**Ratchet tube cutter for pipe fitters**

**Who and why**
- Plumbing, heating and refrigeration fitters cut copper and aluminium tube that is already in place.
- Close to walls and joists an ordinary tube cutter can't be swung round the tube, and a saw leaves chips in the line.

**What it must do**
- Go onto the tube from the side, since both ends may be connected.
- Cut EN 1057 tube from 6 to 22 mm outside diameter, with walls up to 1 mm on 6 mm tube and 1.5 mm on 22 mm tube.
- Cut square and without chips.
- Work where the handle can swing only 20 degrees.
- Let finger and thumb set the depth with no more than 25 N from each. The setting must hold.
- Let the fitter replace a worn cutter on site with a plain screwdriver, from sizes that merchants stock.

**Limits**
- Tube axis as close as 55 mm to a wall.
- No more than 45 mm of clear tube needed along its length.
- Overall length up to 210 mm, with anything that stands out.
- Mass up to 400 g.
- Hand load: 60 N at 100 mm from the tube.
- Wet, dusty building sites.

**Business**
- 50,000 a year.
- A middle-priced tool: cost matters, but it must last in daily trade use.

**Maker**
- A hand-tool firm with machining, presswork, moulding, heat treatment and assembly, and the trade's usual suppliers of forgings, castings, sintered parts, springs, plating and fasteners.

---

### What the tight corner asks for

The tool has to open to the side, close round the tube and still drive it through a full turn. So I split it in two: a C-shaped head that grips and cuts the tube, and a C-shaped handle that steps the head round.

The hand gives 60 N × 100 mm = 6 N m. For the cutting force I assume 400 N on the wheel, to be confirmed by cutting samples. A cutting wheel rolls a groove and makes no chips. Two rollers opposite it hold the tube.

### Keeping the feed close to the tube

The obvious feed stands in line with the wheel. On 22 mm tube that puts 11 mm of tube radius, 18 mm of wheel, 10 mm of nut thread, 18 mm of stroke and 10 mm of knob in a row: 67 mm from the tube axis. The wall is at 55 mm.

I put the screw beside the tube instead, 18.5 mm from the wheel's line. It pulls a carrier toward the rollers. The farthest point is then the screw's tip, 47 mm from the axis of a 6 mm tube.

The price is a moment of 400 N × 18.5 mm = 7.4 N m on the carrier. The carrier's box is 25 mm long and runs on a 7.7 mm rib on each side plate, with a key in a slot beside each rib. The collar's bearing and the rollers stand on the same side of the head, so the cutting thrust has a short path between them.

The slide has 0.3 mm of play, because it runs as cast. Across the ribs that lets the carrier cock by about 0.3/25, or 0.7 degrees.

### Rollers, wheel and reach

The rollers are 9.5 mm in diameter, 15 mm long and 10.8 mm apart. The wheel is 18 mm with a 5 mm bore, a common spare size. It moves 20 mm.

- **Open:** 22.6 mm remains between the wheel and the roller at the mouth, so 22 mm tube passes.
- **Closed:** the wheel's edge goes 1.5 mm into a 6 mm tube.
- **On large tube:** the wheel stands 2.5 mm in front of its fork.

On 6 mm tube the rollers stand well to the sides, so 400 N puts about 280 N on each. Spread along a 3 mm pin over 15.4 mm, that bends it to about 280 × 15.4 / 8 / 2.65 = 200 MPa. A hardened dowel takes this easily.

### A ratchet that survives two open mouths

A pawl in the handle's neck, working on teeth round the head's rim, would be simple. But the knob sweeps through the neck on every turn, out to 44 mm from the head's axis. The neck needs that room as a passage.

So the teeth go on the inner faces of both handle cheeks, and the pawls slide in the head, parallel to the tube. The teeth are 15 degrees apart, 7.3 mm at the pawls' radius of 27.75 mm. A 10 degree step would leave 4.8 mm, less than the 5.8 mm gap that this 4.5 mm pawl drops into.

The mouth and the lead-in beside it take away five driving flanks in a row. One pair of pawls would lose its drive there, so there are two pairs, seven teeth apart. One pair always works, with a pawl in each cheek. Each carries 6 N m / 27.75 mm / 2 = 108 N, about 11 MPa on its flank.

One spring between the two pawls of a pair pushes both out. Fully squeezed it gives about 1 N, so four pawls drag only about 0.1 N m on the return swing. A ledge in each pocket keeps the pawl in while it crosses the mouth.

### Carrying the head

A rib on each face of the head runs in a groove in its cheek. The rib wraps about 265 degrees and the groove about 290, so the head can't leave through the mouth. The grips clamp against each other, not on the head, which keeps 0.3 mm of end play.

### Materials and processes at 50,000 a year

- **Handle halves:** PA6-GF30, injection moulded with teeth, grooves and nut pockets in one shot. In zinc the same volume would weigh about five times as much. Walls are about 2.3 mm, the grip is hollow and ribbed, and everything draws along the tube's axis.
- **Head halves, carrier and knob:** zinc die castings. The roller pins press about 29 MPa into their seats, which nylon would creep under. Only threads, pin seats, the axle seat, the wheel's pads, the knob's bore and a drain hole are machined.
- **Wheel:** 100Cr6, turned, hardened and ground.
- **Rollers:** 16MnCr5, turned, case-hardened and zinc plated.
- **Feed screw and wheel screw:** cold headed with rolled threads, then hardened.
- **Pawls:** sintered steel, pressed as one outline, hardened.
- **Springs:** coiled from stainless wire.

The head halves meet on two pegs 59 mm apart. One hole is round. The other is a slot in line with the pegs, 0.4 mm longer than wide, because two round holes would jam when the castings scatter.

### Knob and wheel change

The M5 x 0.8 thread has a lead angle of about 3 degrees and locks itself. Thread and washer need 400 N × (0.44 + 0.35 mm) = 0.32 N m; friction in the guides brings it to about 0.37. On a 22 mm knob that is 17 N at each fingertip.

Fed right in, the wheel's axis stands at the throat's centre. A plain screwdriver reaches the wheel screw from below, and the wheel slides out through the mouth.

### Bought parts and assembly

Bought: 3 x 20 dowels, M5 nylon washers, M3 x 16 and M4 x 20 screws, M4 nuts. Axles, guides, feed thread, washer, pawls, ribs and teeth are greased as they go in.

1. Screw the wheel into the carrier's fork.
2. Press the knob on the feed screw, add the washer and run the screw into the carrier.
3. Stand pins and rollers in the lower head half and lay in the feed.
4. Add the lower pawls, springs and upper pawls, then close and screw the head.
5. Lay the head in the lower handle, and add the upper handle, nuts and screws.

### Check against the brief

| Target | Verdict |
|---|---|
| On from the side, 6 to 22 mm | Opening met, 22.6 mm; holding small tube stays open, as it must be placed by eye |
| Walls of 1 and 1.5 mm | Met; 1.5 mm depth on 6 mm tube, 2.5 mm of free wheel on 22 mm |
| Square, no chips | No chips by principle; squareness to be tested, the wheel can float 0.4 mm along the tube |
| 20 degree swing | Met; 15 degrees and the pawls' small play |
| 25 N a finger, holds | Met by calculation, 17 N |
| Wheel change | Screwdriver met, one slotted screw; stock wheels not shown: the pads take hubs up to 5.1 mm, to be checked against merchants' 18 x 5 mm wheels |
| Wall at 55 mm | Met, 47 mm |
| 45 mm of tube | Met, 38 mm |
| Length 210 mm | Met, 190 mm with the knob pointing away from the grip |
| Mass 400 g | Estimated at 350 g; to be weighed |
| 60 N at 100 mm | To be tested; I estimate that the cheek lifts 0.6 mm of the 2.5 mm engaged |
| Wet, dusty sites | To be tested |
| Daily trade use | Not shown; wear of teeth, guides and feed thread needs an endurance test |
| Middle price | Not costed; parts, tools and assembly must be priced at 50,000 a year before release |

Weak spots that stay open:

- Tube of about 15 mm and under must be laid against both rollers by eye. At the bottom of the throat it clamps behind them. The carrier needs a guide that centres such tube; it isn't in the model yet.
- A 50 N pull along the tube at the grip may open one cheek by an estimated 1.4 mm. With the 0.6 mm from the hand load, that leaves 0.5 mm of pawl engaged there, so the cheek's root must be made stiffer.
- The knob is cramped. If gloved fingers can't turn it, the notch beside it must grow.
- The rollers' case hardness must be measured on the first batch.
- The thick toothed parts of the cheeks may show slight sink marks.

design.py (build123d, millimetres) builds the pieces and their assembly, and ends with product, the parts list, where each made piece names the folder of its shop programs. Its other words: bodies: what moves as one, the first standing still; joins: how the copies of a body hold; joints: a tree, each at 0 in the pose drawn; holds_by: the pair that keeps a setting, or hand, or load; stops: copies that meet at the end of a range; couples: gears, screws, belts and cables; followers: pushed along until they touch; springs: their two ends; order: each copy with the way it comes from, and how far; show: about six seconds of the product at work; yearly: how many are made in a year; spec: the ratings, loads, sizes and flows of such a product.

FILE: design.py
from functools import cache
from math import cos, radians, sin, tan

from build123d import *


# The tube lies along Z. Heights count from the mid-plane, where the halves meet.
# Teeth, pawls, rings, guides, axles, washer and feed thread are greased.
PLAY, END_PLAY = 0.2, 0.3
SLIDE_PLAY = 0.3  # the feed slide runs as cast, from dies that hold 0.05 in a half and 0.2 across the parting
SEAM, ROOT_R, CAST_DRAFT, HANDLE_DRAFT = 0.3, 0.4, 1.5, 2

# Handle, along +Y
HEAD_R, HEAD_H, GRIP_H, EDGE_R = 32.5, 19, 12.5, 1.2
BORE_R, MOUTH, TIP_R = 14.2, 25, 2
NECK = [(19.5, 26), (10.2, 41), (8.2, 50)]
GRIP_WIDEST, GRIP_END = (14, 96), (8.5, 139)
CREST_Y, FOOT_Y = 41.5, 50
PANEL_DEPTH, PANEL_BORDER, NECK_PANEL = 0.5, 2.3, [(16.5, 20), (9.5, 34)]
LAND_R, GROOVE_R, PASSAGE_R, PASSAGE_TOP_R = 22, 30.4, 45, 40
PLATE_IN, PLATE_OUT = 8.5, 12.5  # the cassette's side plates
LAND_Z, RIM_Z, GROOVE_Z = PLATE_OUT + END_PLAY / 2, 13.6, 16.2
LEAD_IN_W, LEAD_IN_H = 2, 0.7
BOLTS, NUT_SEAT_Z, NUT_POCKET = [(0, 57), (0, 135)], 8, 7.3
BOLT_SEAT_Z, BOLT_HOLE, HEAD_POCKET = 7.5, 4.5, 8.6
BOSS_D, BOSS_FOOT_D, SPIGOT_D, SPIGOT_H = 10.2, 11.6, 7, 2
WALL, RIB, RIB_YS = 2.3, 1.5, (76, 96, 116)
NECK_RIB, NECK_RIB_PITCH = 2, 4
LAND_CORE_R, LAND_CORE_W, LAND_CORE_SPAN, LAND_CORE_PITCH = 18.5, 3.2, 70, 84

# Cassette, with its mouth toward -Y and the feed along X
CASSETTE_R, CASSETTE_TURN = HEAD_R, -10
TUBE_Y, THROAT_R, JAW_LEFT, JAW_RIGHT = -1.5, 14, -12, 15  # takes EN 1057 tube of 6 to 22 mm
LEFT_TIP_Y, WINDOW_ANGLE = -19.5, -29
WINDOW_SLANT, BLOCK_X, BLOCK_Y = -18, -14.5, 10.3
NOTCH_X, NOTCH_Y, NOTCH_ANGLE = -25, -9, 33  # finger room round the knob
RIM_WALL, RING_WALL, RING_H, RING_GAP = 2.5, 1.7, 3.3, 33
POST_R, POST_D = 28, 13.5
SCREW_ANGLES, SCREW_D, SCREW_POCKET, SCREW_SEAT_Z = (90, 235), 3, 6.2, 10
TAP_DRILL, TAP_DEPTH, DRILL_DEPTH = 2.5, 7.5, 9
PEGS, PEG_D, PEG_H = [(-17, 24.5), (17.5, -23.8)], 2.5, 2
PEG_HOLE, PEG_FLOAT = PEG_D + PLAY / 2, 0.2  # the jaw's hole is drawn out each way, in line with the pegs
ROLLER_D, ROLLER_L, ROLLER_CHAMFER = 9.5, 15, 0.6
ROLLER_X, ROLLER_SPAN, ROLLER_BOSS_Z = -15, 10.8, ROLLER_L / 2 + PLAY
ROLLERS = [(ROLLER_X, TUBE_Y + side * ROLLER_SPAN / 2) for side in (-1, 1)]
ROLLER_PIN_D, ROLLER_PIN_L, ROLLER_BORE = 3, 20, 3.1  # runs on an ISO 8734 pin
PIN_SEAT_D, PIN_SEAT_DEPTH, PIN_SEAT_MOUTH = 3.02, 2.8, 3.8  # reamed

# Ratchet: face teeth in both cheeks, and two pairs of pawls in the cassette, each pair back to back on one spring
TEETH, TOOTH_IN_R, GAP_FLOOR, GAP_L, FLANK_DRAFT = 24, 25.2, 0.9, 5.7, 2
STEP, GAPS = 360 / TEETH, 20  # the mouth takes the other four
PAWL_R, PAWL_ANGLES = 27.75, [-42 - teeth * STEP for teeth in (0, 7)]  # further apart than the mouth is wide
PAWL_W, PAWL_STEP, PAWL_LAND, PAWL_RAMP = 4.5, 1.2, 0.8, 2.9
PAWL_FOOT_Z, PAWL_SHOULDER_Z, PAWL_TOP_Z = 3, 5.5, GROOVE_Z - PLAY / 2
SPRING_HOLE, SPRING_SEAT_Z = 2.8, 10
SPRING_D, SPRING_WIRE, SPRING_FREE, SPRING_L = 2.6, 0.25, 24, 2 * SPRING_SEAT_Z

# Feed: the screw runs behind the tube and draws the carrier toward the rollers
WHEEL_X, FEED_OUT, FEED_IN = 19, 2, 18
FEED_D, FEED_PITCH, FEED_CHAMFER = 5, 0.8, 0.5
FEED_Y, FEED_TIP_X = 17, 33
COLLAR_X, COLLAR_D, COLLAR_L = -20, 8.5, 2
WASHER_BORE, WASHER_D, WASHER_T = 5.3, 10, 1  # nylon M5, takes the collar's thrust
KNOB_X, KNOB_D, KNOB_L, KNOB_EDGE_R, FLUTES = NOTCH_X - 0.5, 22, 10, 3, 12
KNOB_BORE, KNOB_DEPTH, KNOB_HUB, KNOB_HOLLOW = 4.98, 7.5, 10, 15.5
FEED_TAIL_X, FEED_THREAD_L = KNOB_X - KNOB_DEPTH, 40  # the tail bottoms in the knob
WHEEL_D, WHEEL_BORE, WHEEL_BEVEL, HUB_D, HUB_L = 18, 5, 36, 9, 5  # as spare wheels of 18 x 5
BEVEL_ROOT = (WHEEL_D - HUB_D) / 2 * tan(radians(WHEEL_BEVEL / 2))

# Carrier, from the wheel's axis
CARRIER_H, LOBE_R, WAIST_X = PLATE_IN - SLIDE_PLAY / 2, 8.5, 4
FORK_GAP, FORK_DEPTH, FORK_FRONT = 7.6, 9.5, -6.5
PAD_R, PAD_GAP_CAST, PAD_GAP = 5, 4.1, HUB_L + 0.1  # slit pads in the fork locate the wheel's hub
BOX_START, BOX_END, BOX_FRONT, BOX_BACK = BLOCK_X + FEED_IN - WHEEL_X, 9.5, 12, 26
NUT_Y, NUT_D, NUT_END, POCKET = FEED_Y - TUBE_Y, 8.2, 6.5, 11.2
GUIDE_W, GUIDE_Z = 8, 6.8
DRAIN_HOLE, DRAIN_D, DRAIN_DEPTH = (4.5, 20.7), 1.5, 2.2
NUT_START, WEB, REAR_POCKET = -3.5, 3.5, 9
KEY_END, KEY_L, KEY_W, KEY_Z = -5.5, 9, 2.5, 10.3

# Wheel screw: it seats on its shoulder, so the fork is not pinched, and goes in from below, so the wheel's drag tightens it
AXLE_D, AXLE_SHOULDER_Z, AXLE_TIP_Z = WHEEL_BORE - 0.04, -3.5, -8.2
AXLE_HEAD_D, AXLE_HEAD_Z, AXLE_HEAD_H, AXLE_SLOT = 7.5, 6.4, 1.8, 1
AXLE_THREAD, AXLE_PITCH, AXLE_RELIEF = 3, 0.5, 3.6

ON_BASE = (Align.CENTER, Align.CENTER, Align.MIN)


def both_sides(points):
    return [*points, *[(-x, y) for x, y in reversed(points)]]


def near(shapes, *points):
    return [shapes.sort_by_distance(point)[0] for point in points]


def flats(part):
    return part.faces().filter_by(Axis.Z).sort_by(Axis.Z)


def polar(r, angle):
    return r * cos(radians(angle)), r * sin(radians(angle))


def drafted(plan, z0, z1, angle=CAST_DRAFT):
    """A plan drawn from z0 to z1, narrowing on the way."""
    with BuildPart() as prism:
        for face in plan.faces():
            with BuildPart() as one:
                extrude(face, abs(z1 - z0), dir=(0, 0, 1))
                draft(one.faces().sort_by(Axis.Z)[1:-1], Plane.XY, angle)
        if z1 < z0:
            mirror(about=Plane.XY, mode=Mode.REPLACE)
    return Pos(0, 0, z0) * prism.part


def pins(places, d, z0, z1, angle=CAST_DRAFT):
    """Drafted round bosses, or the cores of holes."""
    with BuildSketch() as plan:
        with Locations(places):
            Circle(d / 2)
    return drafted(plan.sketch, z0, z1, angle)


def blunt(plan, z0, z1):
    """A drafted key, or the core of a slot, with its end rounded."""
    with BuildPart() as prism:
        add(drafted(plan, z0, z1, 1))
        fillet(flats(prism)[-1].edges(), SEAM)
    return prism.part


def grip_plan():
    with BuildSketch() as plan:
        with BuildLine():
            flank = ThreePointArc(NECK[-1], GRIP_WIDEST, GRIP_END)
            mirror(about=Plane.YZ)
            TangentArc(both_sides([GRIP_END]), tangent=flank % 1)
            Line(both_sides(NECK[-1:]))
        make_face()
    return plan.sketch


def handle_plan():
    with BuildSketch() as plan:
        Circle(HEAD_R)
        Polygon(*both_sides(NECK), align=None)
        add(grip_plan())
        fillet(near(plan.vertices(), *both_sides(NECK[:2])), 22)
        fillet(near(plan.vertices(), *both_sides(NECK[2:])), 4)
    return plan.sketch


def handle_side(drop=0):
    """The side view: the thick head sweeps down to the grip."""
    with BuildPart() as side:
        with BuildSketch(Plane.YZ) as view:
            crest, foot = (CREST_Y, HEAD_H - drop), (FOOT_Y, GRIP_H - drop)
            Polygon((-40, -1), (150, -1), (150, foot[1]), foot, crest, (-40, crest[1]), align=None)
            fillet(near(view.vertices(), crest, foot), 5)
        extrude(amount=40, both=True)
    return side.part


def cassette_room():
    """The cheek's inner face: thrust land, groove for the cassette's ring, tooth track and the passage for the feed."""
    fence = LAND_R + RING_WALL + PLAY  # the groove runs out through both faces of the mouth
    with BuildPart() as room:
        with BuildSketch(Plane.XZ):
            with BuildLine():
                Polyline((PASSAGE_R, 0), (0, 0), (0, LAND_Z), (LAND_R - 0.5, LAND_Z), (LAND_R - 0.1, LAND_Z + 0.4),
                         (LAND_R, GROOVE_Z), (fence, GROOVE_Z), (fence + 0.1, RIM_Z), (PASSAGE_TOP_R, RIM_Z))
                RadiusArc((PASSAGE_TOP_R, RIM_Z), (PASSAGE_R, 0), 22)
            make_face()
        revolve(axis=Axis.Z)
    return room.part.rotate(Axis.Z, -90)


def track(inner_r, start, end):
    """An arc of the pawls' track, inside the cheek's rim."""
    with BuildPart() as arc:
        with BuildSketch(Plane.XZ):
            Polygon((inner_r - 0.1, RIM_Z - 0.5), (GROOVE_R + 0.1, RIM_Z - 0.5), (GROOVE_R, GROOVE_Z + 1),
                    (inner_r, GROOVE_Z + 1), align=None)
        revolve(axis=Axis.Z, revolution_arc=end - start)
    return arc.part.rotate(Axis.Z, start)


@cache
def tooth_gaps(lower=False):
    """The gaps between the teeth, and the open channel by which the pawls come in from the mouth."""
    first, flank, floor = PAWL_ANGLES[0] + CASSETTE_TURN, -PAWL_W / 2 - 0.03, STEP / 4
    with BuildPart() as gap:  # the flank leans as far as a loaded pawl does, so that they bear flat
        with BuildSketch(Plane.YZ):
            tip = flank - (GROOVE_Z - RIM_Z) * tan(radians(FLANK_DRAFT))
            Polygon((tip, 0), (flank + GAP_L, 0), (flank + GAP_L, RIM_Z), (flank + GAP_FLOOR, GROOVE_Z), (flank, GROOVE_Z),
                    (tip, RIM_Z), align=None)
        extrude(amount=HEAD_R)
        add(track(TOOTH_IN_R, -STEP, STEP), mode=Mode.INTERSECT)
    with BuildPart() as gaps:
        with BuildSketch(Plane.XZ):
            Polygon(*both_sides([(HEAD_R, 0), (HEAD_R, GROOVE_Z), (MOUTH / 2 + LEAD_IN_W, GROOVE_Z),
                                 (MOUTH / 2, GROOVE_Z + LEAD_IN_H)]), align=None)
        extrude(amount=HEAD_R)
        start = first + (GAPS - 1) * STEP - 360 - floor if lower else -90  # the lower cheek is open at both tips
        add(track(LAND_R + 0.5, start, first - floor), mode=Mode.INTERSECT)
        with PolarLocations(0, GAPS, first, GAPS * STEP):
            add(gap.part)
        if lower:
            mirror(about=Plane.YZ, mode=Mode.REPLACE)
    return gaps.part


def handle_hollows():
    # The hollows of cheek, neck and grip, between ribs and bosses
    with BuildPart() as room:
        with BuildSketch():
            offset(handle_plan(), -WALL)
            Circle(GROOVE_R + 2, mode=Mode.SUBTRACT)
            with Locations((0, PASSAGE_R + 0.5)):
                Rectangle(40, WALL, mode=Mode.SUBTRACT)
            with Locations([(0, y) for y in RIB_YS] + BOLTS):
                Rectangle(40, RIB, mode=Mode.SUBTRACT)
        extrude(amount=HEAD_H, taper=1)
        add(handle_side(HEAD_H - GROOVE_Z + PANEL_DEPTH), mode=Mode.INTERSECT)
        fillet(room.edges().filter_by(lambda edge: edge.center().Z > 1), WALL / 4)
        with BuildSketch() as ribs:  # they stiffen the cheek's root
            with Locations((0, GROOVE_R)), GridLocations(NECK_RIB_PITCH, 0, 3, 1):
                Rectangle(NECK_RIB, PASSAGE_R - GROOVE_R, align=(Align.CENTER, Align.MIN))
        add(drafted(ribs.sketch, GROOVE_Z, 0, 1), mode=Mode.SUBTRACT)
        with BuildSketch() as cores:
            arc = Edge.make_circle(LAND_CORE_R, start_angle=90 - LAND_CORE_SPAN / 2, end_angle=90 + LAND_CORE_SPAN / 2)
            for turn in (-LAND_CORE_PITCH, 0, LAND_CORE_PITCH):
                SlotArc(arc, LAND_CORE_W, rotation=turn)
        add(drafted(cores.sketch, LAND_Z, GROOVE_Z))
        add(pins(BOLTS, BOSS_D, GRIP_H, 0, 1), mode=Mode.SUBTRACT)
        add(pins(BOLTS, BOSS_FOOT_D, GRIP_H, BOLT_SEAT_Z - 2, 1), mode=Mode.SUBTRACT)
    return room.part


@cache
def handle_blank():
    with BuildPart() as half:
        with BuildSketch() as plan:
            add(handle_plan())
            Circle(BORE_R, mode=Mode.SUBTRACT)
            Rectangle(MOUTH, 40, align=(Align.CENTER, Align.MAX), mode=Mode.SUBTRACT)
            fillet(near(plan.vertices(), *both_sides([(MOUTH / 2, -7)])), 6)
            fillet(near(plan.vertices(), *both_sides([(MOUTH / 2, -HEAD_R)])), TIP_R)
        extrude(amount=HEAD_H + 1, taper=HANDLE_DRAFT)
        add(handle_side(), mode=Mode.INTERSECT)
        fillet([edge for edge in half.edges() if edge.bounding_box().min.Z > 1 and not
                (edge.geom_type == GeomType.LINE and abs(edge.center().X) < 0.1)], EDGE_R)
        chamfer(half.faces().sort_by(Axis.Z)[0].edges(), SEAM)
    return half.part


@cache
def handle_half():
    """What both halves share, drawn as the upper one."""
    with BuildPart() as half:
        add(handle_blank())
        add(cassette_room(), mode=Mode.SUBTRACT)
        add(handle_hollows(), mode=Mode.SUBTRACT)
        with BuildSketch(Plane.XY.offset(GRIP_H - PANEL_DEPTH)) as panel:
            offset(grip_plan(), -PANEL_BORDER)
            fillet(panel.vertices().group_by(Axis.Y)[0], 6)
        extrude(amount=2 * PANEL_DEPTH, mode=Mode.SUBTRACT)
        with BuildPart(mode=Mode.SUBTRACT):  # the neck panel runs out toward the bore
            with BuildSketch(Plane.XY.offset(HEAD_H - PANEL_DEPTH)) as panel:
                Polygon(*both_sides(NECK_PANEL), align=None)
                fillet(panel.vertices(), 0.8)
            extrude(amount=2 * PANEL_DEPTH, both=True)
            split(bisect_by=Plane((0, NECK_PANEL[1][1], HEAD_H - PANEL_DEPTH)).rotated((-1.5, 0, 0)))
    return half.part


def make_upper_handle():
    with BuildPart() as handle:
        add(handle_half())
        add(tooth_gaps(), mode=Mode.SUBTRACT)
        with BuildSketch() as pockets:
            with Locations(BOLTS):
                RegularPolygon(NUT_POCKET / 2, 6, major_radius=False)  # ISO 4032 M4
        add(drafted(pockets.sketch, GRIP_H, NUT_SEAT_Z, 1), mode=Mode.SUBTRACT)
        add(spigot_sockets(), mode=Mode.SUBTRACT)
        add(bolt_cores(), mode=Mode.SUBTRACT)
    return handle.part


def make_lower_handle():
    # Its outer face has the upper half's panels
    with BuildPart() as handle:
        add(handle_half())
        add(tooth_gaps(lower=True), mode=Mode.SUBTRACT)
        add(pins(BOLTS, SPIGOT_D, 0, -SPIGOT_H))
        add(pins(BOLTS, HEAD_POCKET, GRIP_H, BOLT_SEAT_Z, 1), mode=Mode.SUBTRACT)  # ISO 7045 M4
        add(bolt_cores(), mode=Mode.SUBTRACT)
    return handle.part


def spigot_sockets():
    return pins(BOLTS, SPIGOT_D + PLAY, 0, SPIGOT_H + PLAY)


def bolt_cores():
    return pins(BOLTS, BOLT_HOLE, -SPIGOT_H, NUT_SEAT_Z, 0.6)


def cassette_plan():
    with BuildSketch() as plan:
        Circle(CASSETTE_R)
        with Locations((JAW_RIGHT - THROAT_R, TUBE_Y)):
            Circle(THROAT_R, mode=Mode.SUBTRACT)
        with Locations((JAW_LEFT, TUBE_Y)):
            Rectangle(JAW_RIGHT - JAW_LEFT, 40, align=(Align.MIN, Align.MAX), mode=Mode.SUBTRACT)
        slope = Vector(NOTCH_X, NOTCH_Y) - Vector(polar(20, NOTCH_ANGLE))
        Polygon((NOTCH_X, NOTCH_Y), (NOTCH_X, CASSETTE_R), (slope.X, CASSETTE_R), slope, align=None, mode=Mode.SUBTRACT)
        fillet(near(plan.vertices(), (JAW_LEFT, -7), (NOTCH_X, NOTCH_Y), (NOTCH_X, FEED_Y), slope), 3)
        fillet(near(plan.vertices(), (JAW_LEFT, -CASSETTE_R), (JAW_RIGHT, -CASSETTE_R)), 0.8)
    return plan.sketch


def post_plan():
    """The walls and posts between the plates."""
    with BuildSketch() as posts:
        Circle(CASSETTE_R + 1)
        Circle(CASSETTE_R - RIM_WALL, mode=Mode.SUBTRACT)
        with Locations([polar(POST_R + 1, angle) for angle in (SCREW_ANGLES[0], PAWL_ANGLES[1])]):
            Circle(POST_D / 2)
        with Locations((BLOCK_X, TUBE_Y + BOX_BACK + 0.5)):  # the carrier's way
            Rectangle(60, 60, align=(Align.MIN, Align.MAX), mode=Mode.SUBTRACT)
        with Locations((NOTCH_X + RIM_WALL, 0)):
            Rectangle(20, 30, align=(Align.MAX, Align.CENTER))
        with Locations((0, LEFT_TIP_Y)):
            Rectangle(40, 20, align=Align.MAX)
        with Locations(polar(CASSETTE_R, WINDOW_ANGLE)):
            Rectangle(40, 30, rotation=WINDOW_SLANT, align=(Align.CENTER, Align.MAX))
        with Locations((BLOCK_X, BLOCK_Y)):  # the feed screw's bearing
            Rectangle(20, 20, align=(Align.MAX, Align.MIN))
        add(cassette_plan(), mode=Mode.INTERSECT)
        fillet([corner for corner in posts.vertices() if corner.Y > LEFT_TIP_Y - 1 and corner.X > NOTCH_X + 1], 0.6)
    return posts.sketch


def key_slot():
    # Deepens the guide's back flank; its end stops the opening stroke
    with BuildSketch() as plan:
        with Locations((WHEEL_X + FEED_OUT + KEY_END, FEED_Y + (GUIDE_W - SLIDE_PLAY) / 2)):
            RectangleRounded(FEED_OUT + FEED_IN + KEY_L + PLAY, KEY_W + 2 * PLAY, ROOT_R, align=(Align.MAX, Align.MIN))
    return blunt(plan.sketch, PLATE_IN, KEY_Z + PLAY)


def roller_pin_cores():
    return pins(ROLLERS, ROLLER_PIN_D - 0.6, ROLLER_BOSS_Z, ROLLER_PIN_L / 2)


def pawl_cores():
    # The ledge in each pocket keeps the pawl in while it crosses the handle's mouth
    side, lean = PAWL_W / 2 + PLAY / 2, tan(radians(1))
    with BuildSketch() as plan:
        with Locations((0, side + PLATE_OUT * lean)):
            RectangleRounded(2 * (side + PLATE_OUT * lean), 2 * side + PAWL_STEP + (PLATE_OUT + PAWL_SHOULDER_Z) * lean,
                             ROOT_R, align=(Align.CENTER, Align.MAX))
    with BuildPart() as core:
        add(drafted(plan.sketch, 0, PLATE_OUT, 1))
        with BuildSketch(Plane.YZ):
            top = PAWL_SHOULDER_Z + PAWL_STEP - PLAY
            Polygon((-PAWL_W / 2 - PAWL_STEP - 1, PAWL_SHOULDER_Z - 1), (-PAWL_W / 2 - PLAY, top), (-side, PLATE_OUT),
                    (-PAWL_W, PLATE_OUT), align=None)
        extrude(amount=PAWL_W, both=True, mode=Mode.SUBTRACT)
    with BuildPart() as cores:
        with Locations([Rot(0, 0, angle) * Pos(PAWL_R, 0) for angle in PAWL_ANGLES]):
            add(core.part)
    return cores.part


@cache
def cassette_half(machined):
    """What both halves share, drawn as the upper one."""
    plan = cassette_plan()
    with BuildSketch() as ring:  # runs between the cheek's land and tooth track
        Circle(LAND_R + PLAY / 2 + RING_WALL)
        Circle(LAND_R + PLAY / 2, mode=Mode.SUBTRACT)
        Rectangle(RING_GAP, 40, align=(Align.CENTER, Align.MAX), mode=Mode.SUBTRACT)
        fillet(ring.vertices(), 0.7)
    with BuildSketch() as guide:
        with Locations((BLOCK_X - 1, FEED_Y)):
            Rectangle(60, GUIDE_W - SLIDE_PLAY, align=(Align.MIN, Align.CENTER))
        add(plan, mode=Mode.INTERSECT)
    with BuildSketch() as thrust:  # the pocket for collar and washer
        with Locations((COLLAR_X + WASHER_T / 2, FEED_Y)):
            RectangleRounded(COLLAR_L + WASHER_T + 0.4, WASHER_D + 0.5, ROOT_R)
    with BuildPart() as half:
        add(drafted(post_plan(), PLATE_IN, 0, 1))
        add(pins([(0, 0)], 3 * CASSETTE_R, PLATE_IN, PLATE_OUT))  # the plate, trimmed once the roots are round
        fillet(flats(half)[-2].inner_wires().edges(), ROOT_R)
        add(drafted(plan, PLATE_IN, 0, 1) + drafted(plan, PLATE_IN, PLATE_OUT), mode=Mode.INTERSECT)
        chamfer(half.edges().group_by(Axis.Z)[0], SEAM)
        chamfer(half.edges().group_by(Axis.Z)[-1], SEAM)
        add(drafted(ring.sketch, PLATE_OUT, PLATE_OUT + RING_H))
        fillet(flats(half)[-2].inner_wires().edges(), ROOT_R)
        add(drafted(guide.sketch, PLATE_IN, GUIDE_Z + SLIDE_PLAY / 2, 1))
        add(pins(ROLLERS, ROLLER_PIN_D + 2.5, PLATE_IN, ROLLER_BOSS_Z))
        add([key_slot(), roller_pin_cores(), pawl_cores()], mode=Mode.SUBTRACT)
        chamfer([edge for face in flats(half).group_by(Axis.Z)[0] for edge in face.inner_wires().edges()], SEAM)
        add(blunt(thrust.sketch, 0, PLATE_IN), mode=Mode.SUBTRACT)
        with Locations(Location((COLLAR_X, FEED_Y, 0), (0, 90, 0))):
            Hole((FEED_D + END_PLAY) / 2)
        if machined:
            with Locations([Location((*place, ROLLER_BOSS_Z), (180, 0, 0)) for place in ROLLERS]):
                CounterSinkHole(PIN_SEAT_D / 2, PIN_SEAT_MOUTH / 2, PIN_SEAT_DEPTH, 90)
    return half.part


def screw_places():
    return [polar(POST_R, angle) for angle in SCREW_ANGLES]


def peg_sockets():
    # The round hole locates the halves at the feed's bearing; the slot in the jaw only keeps them from turning
    bearing, jaw = map(Vector, PEGS)
    with BuildSketch() as plan:
        with Locations(bearing):
            Circle(PEG_HOLE / 2)
        SlotCenterPoint(jaw, jaw + (jaw - bearing).normalized() * PEG_FLOAT, PEG_HOLE)
    return drafted(plan.sketch, 0, 3 * PEG_H)


def make_upper_cassette(machined=True):
    with BuildPart() as half:
        add(cassette_half(machined))
        add(peg_sockets(), mode=Mode.SUBTRACT)
        add(pins(screw_places(), 2.1, 0, 6), mode=Mode.SUBTRACT)
        if machined:
            with Locations(screw_places()):
                Cylinder(SCREW_D / 2, 2 * TAP_DEPTH, mode=Mode.SUBTRACT)
                Cylinder(TAP_DRILL / 2, 2 * DRILL_DEPTH, mode=Mode.SUBTRACT)
    return half.part

def make_lower_cassette(machined=True):
    with BuildPart() as half:
        add(cassette_half(machined))
        add(pins(PEGS, PEG_D, 0, -PEG_H))
        add(screw_cores(), mode=Mode.SUBTRACT)
        add(pins(screw_places(), SCREW_POCKET, PLATE_OUT + 0.5, SCREW_SEAT_Z), mode=Mode.SUBTRACT)  # ISO 7045 M3
        mirror(about=Plane.XY, mode=Mode.REPLACE)
    return half.part


def screw_cores():
    return pins(screw_places(), SCREW_D + 0.6, 0, SCREW_SEAT_Z, 1)


def carrier_front_core():
    """The fork's slot and the pocket round the nut boss."""
    face = Plane.YZ.offset(BOX_END + 1)
    with BuildSketch() as slot:
        with Locations((FORK_DEPTH, 0)):
            RectangleRounded(30, FORK_GAP, 2.5, align=(Align.MAX, Align.CENTER))
    with BuildSketch() as section:
        with GridLocations(0, PAD_GAP_CAST + PAD_R, 1, 2):
            RectangleRounded(2 * PAD_R, PAD_R, ROOT_R)
    with BuildPart() as pads:
        with BuildSketch(), Locations((PAD_R, 0)):
            SlotOverall(6 * PAD_R, 2 * PAD_R, align=(Align.MAX, Align.CENTER))
        extrude(amount=CARRIER_H, both=True)
        add(Plane.YZ * drafted(section.sketch, FORK_FRONT - 5, LOBE_R, 0.8), mode=Mode.INTERSECT)
    with BuildSketch() as pocket:
        with Locations((NUT_Y, 0)):
            RectangleRounded(POCKET, POCKET, 0.6)
    with BuildPart() as core:
        add(face * drafted(pocket.sketch, 0, NUT_START + WEB - BOX_END - 1, 1))
        add(Plane.YZ * pins([(NUT_Y, 0)], NUT_D, NUT_START + WEB, NUT_END, 2), mode=Mode.SUBTRACT)
        fillet(core.edges().group_by(Axis.X)[0], ROOT_R)
        add(Plane.YZ * pins([(NUT_Y, 0)], 3.8, NUT_END, NUT_START, 2))
        add(face * drafted(slot.sketch, 0, FORK_FRONT - BOX_END - 5, 0.8))
        add(pads.part, mode=Mode.SUBTRACT)
    return core.part


def carrier_rear_core():
    with BuildSketch() as pocket:
        with Locations((NUT_Y, 0)):
            RectangleRounded(REAR_POCKET, REAR_POCKET + 1, 1.5)
    with BuildPart() as core:
        add(drafted(pocket.sketch, BOX_START - 1, NUT_START))
        fillet(flats(core)[-1].edges(), ROOT_R)
    return Plane.YZ * core.part


def make_carrier(machined=True):
    with BuildSketch() as plan:
        Circle(LOBE_R)
        split(bisect_by=Plane.YZ.offset(FORK_FRONT))
        Polygon((FORK_FRONT, 0), (WAIST_X, 0), (BOX_END, BOX_FRONT + 1), (BOX_END, BOX_BACK), (BOX_START, BOX_BACK),
                (BOX_START, BOX_FRONT), (FORK_FRONT, BOX_FRONT), align=None)
        fillet(near(plan.vertices(), polar(LOBE_R, 40), (FORK_FRONT, BOX_FRONT), (FORK_FRONT, -LOBE_R),
                    (BOX_END, BOX_FRONT)), 3)
        fillet(near(plan.vertices(), (BOX_END, BOX_BACK), (BOX_START, BOX_BACK), (BOX_START, BOX_FRONT)), 0.7)
    with BuildSketch() as groove:
        with Locations((0, NUT_Y)):
            Rectangle(60, GUIDE_W)
    with BuildSketch() as key:  # runs in the plate's slot, where the feed's moment bears
        with Locations((KEY_END, NUT_Y + GUIDE_W / 2)):
            RectangleRounded(KEY_L, KEY_W, ROOT_R, align=(Align.MAX, Align.MIN))
    with BuildPart() as carrier:
        add(drafted(plan.sketch, 0, CARRIER_H, 1))
        fillet(carrier.edges().group_by(Axis.Z)[-1], 0.4)
        add(drafted(groove.sketch, CARRIER_H, GUIDE_Z, 1), mode=Mode.SUBTRACT)
        add(blunt(key.sketch, CARRIER_H, KEY_Z))
        with BuildSketch(Plane.XY.offset(GUIDE_Z)):
            with Locations((0, NUT_Y)):
                RectangleRounded(2 * BOX_END - 3, GUIDE_W - 1.5, 0.4)
        extrude(amount=-0.3, mode=Mode.SUBTRACT)
        mirror(about=Plane.XY)
        add([carrier_front_core(), carrier_rear_core()], mode=Mode.SUBTRACT)
        add(pins([(0, 0)], AXLE_HEAD_D + 0.5, -CARRIER_H, PLAY - AXLE_HEAD_Z), mode=Mode.SUBTRACT)
        if machined:
            Box(2 * LOBE_R, 2 * PAD_R + 1, PAD_GAP, mode=Mode.SUBTRACT)
            with Locations(Location((0, 0, -AXLE_SHOULDER_Z), (0, 180, 0))):
                CounterSinkHole(AXLE_THREAD / 2, AXLE_RELIEF / 2, counter_sink_angle=90)
                Cylinder(WHEEL_BORE / 2, 2 * CARRIER_H, align=ON_BASE, mode=Mode.SUBTRACT)
            with Locations(Location((0, NUT_Y, 0), (0, 90, 0))):
                Hole(FEED_D / 2)
            with Locations((*DRAIN_HOLE, GUIDE_Z)):
                Hole(DRAIN_D / 2, DRAIN_DEPTH)
    return carrier.part


def make_cutting_wheel():
    with BuildPart() as wheel:
        with BuildSketch(Plane.XZ):
            Polygon((0, 0), (WHEEL_D / 2, 0), (HUB_D / 2, BEVEL_ROOT), (HUB_D / 2, HUB_L / 2), (0, HUB_L / 2), align=None)
        revolve(axis=Axis.Z)
        mirror(about=Plane.XY)
        Hole(WHEEL_BORE / 2)
    return wheel.part


def make_wheel_screw():
    # A screwdriver reaches it through the throat once the wheel is fed in
    with BuildPart() as screw:
        for d, z0, z1 in ((AXLE_THREAD, AXLE_TIP_Z, AXLE_SHOULDER_Z), (AXLE_D, AXLE_SHOULDER_Z, AXLE_HEAD_Z),
                          (AXLE_HEAD_D, AXLE_HEAD_Z, AXLE_HEAD_Z + AXLE_HEAD_H)):
            with Locations((0, 0, z0)):
                Cylinder(d / 2, z1 - z0, align=ON_BASE)
        chamfer(flats(screw)[0].edges() + flats(screw)[-1].edges(), SEAM)
        with Locations((0, 0, AXLE_HEAD_Z + AXLE_HEAD_H)):
            Box(2 * AXLE_HEAD_D, AXLE_SLOT, 2 * AXLE_SLOT, mode=Mode.SUBTRACT)
    return screw.part


def make_roller():
    with BuildPart() as roller:
        Cylinder(ROLLER_D / 2, ROLLER_L)
        chamfer(roller.edges().filter_by(GeomType.CIRCLE), ROLLER_CHAMFER)
        Hole(ROLLER_BORE / 2)
    return roller.part


def make_feed_screw():
    """Along Z, which lies on the cassette's X."""
    # The rolled thread and the knurl on the tail are drawn plain
    with BuildPart() as screw:
        with BuildSketch(Plane.XY.offset(FEED_TAIL_X)):
            Circle(FEED_D / 2)
        extrude(amount=FEED_TIP_X - FEED_TAIL_X)
        chamfer(screw.edges().filter_by(GeomType.CIRCLE), FEED_CHAMFER)
        with Locations((0, 0, COLLAR_X)):
            Cylinder(COLLAR_D / 2, COLLAR_L)
    return screw.part


def knob_cores():
    with BuildPart() as cores:
        add(pins([(0, 0)], KNOB_HOLLOW, 0, KNOB_DEPTH - 1))
        add(pins([(0, 0)], KNOB_HUB, KNOB_DEPTH - 1, 0), mode=Mode.SUBTRACT)
        fillet(flats(cores)[-1].edges(), ROOT_R)
        add(pins([(0, 0)], KNOB_BORE - 0.6, 0, KNOB_DEPTH))
    return cores.part


def make_knob(reamed=True):
    # Pressed on the screw's knurled tail, on the far side of the head
    with BuildSketch() as plan:
        Circle(KNOB_D / 2)
    with BuildPart() as knob:
        add(drafted(plan.sketch, 0, KNOB_L))
        fillet(knob.edges().sort_by(Axis.Z)[-1], KNOB_EDGE_R)
        add(pins([polar(KNOB_D / 2 + 0.8, 360 / FLUTES * (n + 0.5)) for n in range(FLUTES)], 4, KNOB_L, 0), mode=Mode.SUBTRACT)
        add(knob_cores(), mode=Mode.SUBTRACT)
        if reamed:
            Cylinder(KNOB_BORE / 2, 2 * KNOB_DEPTH, mode=Mode.SUBTRACT)
    return knob.part


def make_pawl(drilled=True):
    # The shoulder is on the driving side only, so the pawl goes in one way round
    side = PAWL_W / 2
    with BuildPart() as pawl:
        with BuildSketch(Plane.YZ) as outline:
            Polygon((side, PAWL_FOOT_Z), (side, PAWL_TOP_Z - PAWL_RAMP), (PAWL_LAND - side, PAWL_TOP_Z), (-side, PAWL_TOP_Z),
                    (-side, PAWL_SHOULDER_Z + PAWL_STEP), (-side - PAWL_STEP, PAWL_SHOULDER_Z),
                    (-side - PAWL_STEP, PAWL_FOOT_Z), align=None)
            fillet(outline.vertices(), 0.3)
        extrude(amount=side, both=True)
        if drilled:
            Cylinder(SPRING_HOLE / 2, 2 * SPRING_SEAT_Z, mode=Mode.SUBTRACT)
    return pawl.part


def make_pawl_spring():
    with BuildPart() as spring:
        with BuildSketch():
            Circle(SPRING_D / 2)
            Circle(SPRING_D / 2 - SPRING_WIRE, mode=Mode.SUBTRACT)
        extrude(amount=SPRING_L)
    return spring.part


def make_washer():
    with BuildPart() as washer:
        Cylinder(WASHER_D / 2, WASHER_T, align=ON_BASE)
        Hole(WASHER_BORE / 2)
    return washer.part


def make_dowel(d, length):
    with BuildPart() as dowel:
        Cylinder(d / 2, length, align=ON_BASE)
        chamfer(dowel.edges().filter_by(GeomType.CIRCLE), d / 10)
    return dowel.part


def make_pan_screw(d, length, head_d, head_h):
    with BuildPart() as screw:
        Cylinder(head_d / 2, head_h, align=ON_BASE)
        fillet(screw.edges().sort_by(Axis.Z)[-1], head_h * 0.55)
        Cylinder(d / 2, length, align=(Align.CENTER, Align.CENTER, Align.MAX))
        chamfer(screw.edges().sort_by(Axis.Z)[0], d * 0.12)
        with BuildSketch(Plane.XY.offset(head_h)):  # cross recess
            Rectangle(d, d / 4)
            Rectangle(d / 4, d)
        extrude(amount=-head_h * 0.6, mode=Mode.SUBTRACT)
    return screw.part


def make_nut(d=4, across=7, height=3.2):
    with BuildPart() as nut:
        Cylinder(across * 0.58, height, align=ON_BASE)
        chamfer(nut.edges().filter_by(GeomType.CIRCLE), 0.5)
        with BuildSketch():
            RegularPolygon(across / 2, 6, major_radius=False)
        extrude(amount=height, mode=Mode.INTERSECT)
        Hole(d / 2)
    return nut.part


MID = Pos(0, 0, HEAD_H)
CASSETTE = MID * Rot(0, 0, CASSETTE_TURN)
CARRIER = CASSETTE * Pos(WHEEL_X, TUBE_Y)
FEED = CASSETTE * Pos(0, FEED_Y) * Rot(0, 90, 0)
FEED_WAY = Vector(polar(1, CASSETTE_TURN))
ROLLER_PLACES = [CASSETTE * Pos(*place) for place in ROLLERS]
PAIR_PLACES = [CASSETTE * Rot(0, 0, angle) * Pos(PAWL_R, 0) for angle in PAWL_ANGLES]
PAWL_PLACES = [place * Rot(0, turn, 0) for turn in (0, 180) for place in PAIR_PLACES]

if __name__ == "__main__":
    roller, pawl, spring, nut = make_roller(), make_pawl(), make_pawl_spring(), make_nut()
    roller_pin = make_dowel(ROLLER_PIN_D, ROLLER_PIN_L)
    handle_screw, cassette_screw = make_pan_screw(4, 20, 8, 3.1), make_pan_screw(SCREW_D, 16, 5.6, 2.4)
    over = Rot(0, 180, 0)
    assembly = Compound(children=[
        MID * over * make_lower_handle(),  # Lower handle-1
        MID * make_upper_handle(),  # Upper handle-1
        *[MID * Pos(*place, -BOLT_SEAT_Z) * over * handle_screw for place in BOLTS],  # Handle screw
        *[MID * Pos(*place, NUT_SEAT_Z) * nut for place in BOLTS],  # Nut
        CASSETTE * make_lower_cassette(),  # Lower cassette-1
        CASSETTE * make_upper_cassette(),  # Upper cassette-1
        *[CASSETTE * Pos(*place, -SCREW_SEAT_Z) * over * cassette_screw for place in screw_places()],  # Cassette screw
        *[place * roller for place in ROLLER_PLACES],  # Roller
        *[place * Pos(0, 0, -ROLLER_PIN_L / 2) * roller_pin for place in ROLLER_PLACES],  # Roller pin
        *[place * pawl for place in PAWL_PLACES],  # Pawl
        *[place * Pos(0, 0, -SPRING_SEAT_Z) * spring for place in PAIR_PLACES],  # Pawl spring
        CARRIER * make_carrier(),  # Carrier-1
        CARRIER * make_cutting_wheel(),  # Cutting wheel-1
        CARRIER * over * make_wheel_screw(),  # Wheel screw-1
        FEED * make_feed_screw(),  # Feed screw-1
        FEED * Pos(0, 0, COLLAR_X + COLLAR_L / 2) * make_washer(),  # Thrust washer-1
        FEED * Pos(0, 0, KNOB_X) * over * make_knob(),  # Knob-1
    ])

UP, DOWN, PER_MM = [0, 0, 1], [0, 0, -1], 360 / FEED_PITCH
PAWLS = {1: ("Upper", 3), 2: ("Upper", 4), 3: ("Lower", 1), 4: ("Lower", 2)}  # each one's side, and its partner
product = {
    "name": "Ratchet tube cutter, 6 to 22 mm",
    "yearly": 50000,
    "pieces": {
        "Upper handle": {"folder": "upper_handle", "material": "PA6-GF30", "finish": "#2b2b2d plastic"},
        "Lower handle": {"folder": "lower_handle", "material": "PA6-GF30", "finish": "#2b2b2d plastic"},
        "Upper cassette": {"folder": "upper_cassette", "material": "zinc", "finish": "zinc"},
        "Lower cassette": {"folder": "lower_cassette", "material": "zinc", "finish": "zinc"},
        "Carrier": {"folder": "carrier", "material": "zinc", "finish": "zinc", "threads": [
            {"male": False, "d": FEED_D, "pitch": FEED_PITCH, "from": [NUT_START, NUT_Y, 0], "to": [NUT_END, NUT_Y, 0]},
            {"male": False, "d": AXLE_THREAD, "pitch": AXLE_PITCH, "from": [0, 0, -AXLE_SHOULDER_Z], "to": [0, 0, -AXLE_TIP_Z]}]},
        "Wheel screw": {"folder": "wheel_screw", "material": "case-hardening steel 16MnCr5", "finish": "blackened steel", "threads": [
            {"male": True, "d": AXLE_THREAD, "pitch": AXLE_PITCH, "from": [0, 0, AXLE_SHOULDER_Z], "to": [0, 0, AXLE_TIP_Z]}]},
        "Feed screw": {"folder": "feed_screw", "material": "bolt steel 23MnB4", "finish": "blackened steel", "threads": [
            {"male": True, "d": FEED_D, "pitch": FEED_PITCH, "from": [0, 0, FEED_TIP_X - FEED_THREAD_L], "to": [0, 0, FEED_TIP_X]}]},
        "Knob": {"folder": "knob", "material": "zinc", "finish": "zinc"},
        "Cutting wheel": {"folder": "cutting_wheel", "material": "bearing steel 100Cr6", "finish": "blackened steel"},
        "Roller": {"folder": "roller", "material": "case-hardening steel 16MnCr5", "finish": "zinc steel"},
        "Pawl": {"folder": "pawl", "material": "sintered steel", "finish": "blackened steel"},
        "Pawl spring": {"folder": "pawl_spring", "material": "stainless steel 304", "finish": "stainless steel"},
        "Roller pin": {"bought": "hardened and ground dowel pin ISO 8734 3x20", "material": "bearing steel 100Cr6", "finish": "steel"},
        "Thrust washer": {"bought": "NYLON M5"},
        "Cassette screw": {"bought": "ISO7045 M3x16"},
        "Handle screw": {"bought": "ISO7045 M4x20", "finish": "zinc steel"},
        "Nut": {"bought": "ISO4032 M4", "finish": "zinc steel"},
    },
    "bodies": {
        "handle": ["Lower handle-1", "Upper handle-1"],
        "cassette": ["Lower cassette-1", "Upper cassette-1", "Cassette screw-1", "Cassette screw-2",
                     "Roller pin-1", "Roller pin-2", "Pawl spring-1", "Pawl spring-2"],
        "screw": ["Feed screw-1", "Thrust washer-1", "Knob-1"],
        "carrier": ["Carrier-1", "Wheel screw-1"],
        "wheel": ["Cutting wheel-1"],
        **{f"roller {n}": [f"Roller-{n}"] for n in (1, 2)},
        **{f"pawl {n}": [f"Pawl-{n}"] for n in PAWLS},
    },
    "joins": [["Knob-1", "Feed screw-1", "press"]],
    "joints": [
        # The cassette turns only anticlockwise in the handle, seen from above; the pawls lock the other way
        {"name": "ratchet", "type": "hinge", "on": "handle", "moves": "cassette", "at": MID.position, "axis": UP,
         "holds_by": ["Pawl-2", "Upper handle-1"]},
        {"name": "knob", "type": "hinge", "on": "cassette", "moves": "screw", "at": (FEED * Pos(0, 0, COLLAR_X)).position,
         "axis": FEED_WAY, "range": [-FEED_OUT * PER_MM, FEED_IN * PER_MM]},
        {"name": "feed", "type": "slide", "on": "cassette", "moves": "carrier", "at": (CARRIER * Pos(0, NUT_Y)).position,
         "axis": -FEED_WAY, "range": [-FEED_OUT, FEED_IN]},
        {"name": "wheel", "type": "hinge", "on": "carrier", "moves": "wheel", "at": CARRIER.position, "axis": UP},
        *[{"name": f"roller {n}", "type": "hinge", "on": "cassette", "moves": f"roller {n}", "at": place.position, "axis": UP}
          for n, place in enumerate(ROLLER_PLACES, 1)],
        *[{"name": f"pawl {n}", "type": "slide", "on": "cassette", "moves": f"pawl {n}", "at": place.position,
           "axis": place.z_axis.direction, "range": [-2 * PAWL_FOOT_Z, 0]} for n, place in enumerate(PAWL_PLACES, 1)],
    ],
    "stops": [
        {"joint": "feed", "at": -FEED_OUT, "between": ["Carrier-1", "Lower cassette-1"]},
        {"joint": "feed", "at": FEED_IN, "between": ["Carrier-1", "Lower cassette-1"]},
        *[{"joint": f"pawl {n}", "at": 0, "between": [f"Pawl-{n}", f"{side} cassette-1"]} for n, (side, _) in PAWLS.items()],
        *[{"joint": f"pawl {n}", "at": -2 * PAWL_FOOT_Z, "between": [f"Pawl-{n}", f"Pawl-{partner}"]}
          for n, (_, partner) in PAWLS.items()],
    ],
    "couples": [{"follows": "feed", "drive": "knob", "ratio": 1 / PER_MM, "between": ["Carrier-1", "Feed screw-1"]}],
    "followers": [{"joint": f"pawl {n}", "between": [f"Pawl-{n}", f"{side} handle-1"], "toward": 1}
                  for n, (side, _) in PAWLS.items()],
    "springs": [{"copy": f"Pawl spring-{n}", "from": [f"pawl {PAWLS[n][1]}", (place * Pos(0, 0, -SPRING_SEAT_Z)).position],
                 "to": [f"pawl {n}", (place * Pos(0, 0, SPRING_SEAT_Z)).position]} for n, place in enumerate(PAIR_PLACES, 1)],
    "order": [
        {"group": "spindle", "steps": [
            {"put": ["Feed screw-1"]},
            {"put": ["Knob-1"], "from": -FEED_WAY, "travel": 15},
            {"put": ["Thrust washer-1"], "from": FEED_WAY, "travel": 55}]},
        {"group": "feed", "steps": [
            {"put": ["Carrier-1"]},
            {"put": ["Cutting wheel-1"], "from": FEED_WAY, "travel": 25},
            {"put": ["Wheel screw-1"], "from": DOWN, "travel": 20},
            {"put": ["@spindle"], "from": -FEED_WAY, "travel": 35}]},  # screwed in
        {"group": "cassette", "steps": [
            {"put": ["Lower cassette-1"]},
            {"put": ["Roller pin-1", "Roller pin-2"], "from": UP, "travel": 20},
            {"put": ["Roller-1", "Roller-2"], "from": UP, "travel": 25},
            {"put": ["@feed"], "from": UP, "travel": 25},
            {"put": ["Pawl-3", "Pawl-4"], "from": UP, "travel": 20},
            {"put": ["Pawl spring-1", "Pawl spring-2"], "from": UP, "travel": 25},
            {"put": ["Pawl-1", "Pawl-2"], "from": UP, "travel": 20},  # each stands over its spring, which is 7 mm deep in it
            {"put": ["Upper cassette-1"], "from": UP, "travel": 25},
            {"put": ["Cassette screw-1", "Cassette screw-2"], "from": DOWN, "travel": 30}]},
        {"put": ["Lower handle-1"]},
        {"put": ["@cassette"], "from": UP, "travel": 30},
        {"put": ["Upper handle-1"], "from": UP, "travel": 30},
        {"put": ["Nut-1", "Nut-2"], "from": UP, "travel": 15},
        {"put": ["Handle screw-1", "Handle screw-2"], "from": DOWN, "travel": 35},
    ],
    "show": [
        {"move": {"ratchet": -CASSETTE_TURN, "knob": -FEED_OUT * PER_MM}, "seconds": 0.7},
        {"move": {"knob": 12 * PER_MM}, "seconds": 2},
        *[{"move": {"ratchet": 72 * n, "wheel": 40 * n, "roller 1": 76 * n, "roller 2": 76 * n}, "seconds": 0.6}
          for n in range(1, 6)],
        {"move": {"knob": 12 * PER_MM + 90}, "seconds": 0.4},
    ],
    "spec": {
        "work": [{"drive": "knob", "by": "finger", "out": "feed", "travel": FEED_OUT + FEED_IN, "newtons": 400}],
        "loads": [{"joint": "ratchet", "newton_metres": 6},
                  {"on": "Cutting wheel-1", "newtons": 400, "way": FEED_WAY, "at": CARRIER.position}],
    },
}
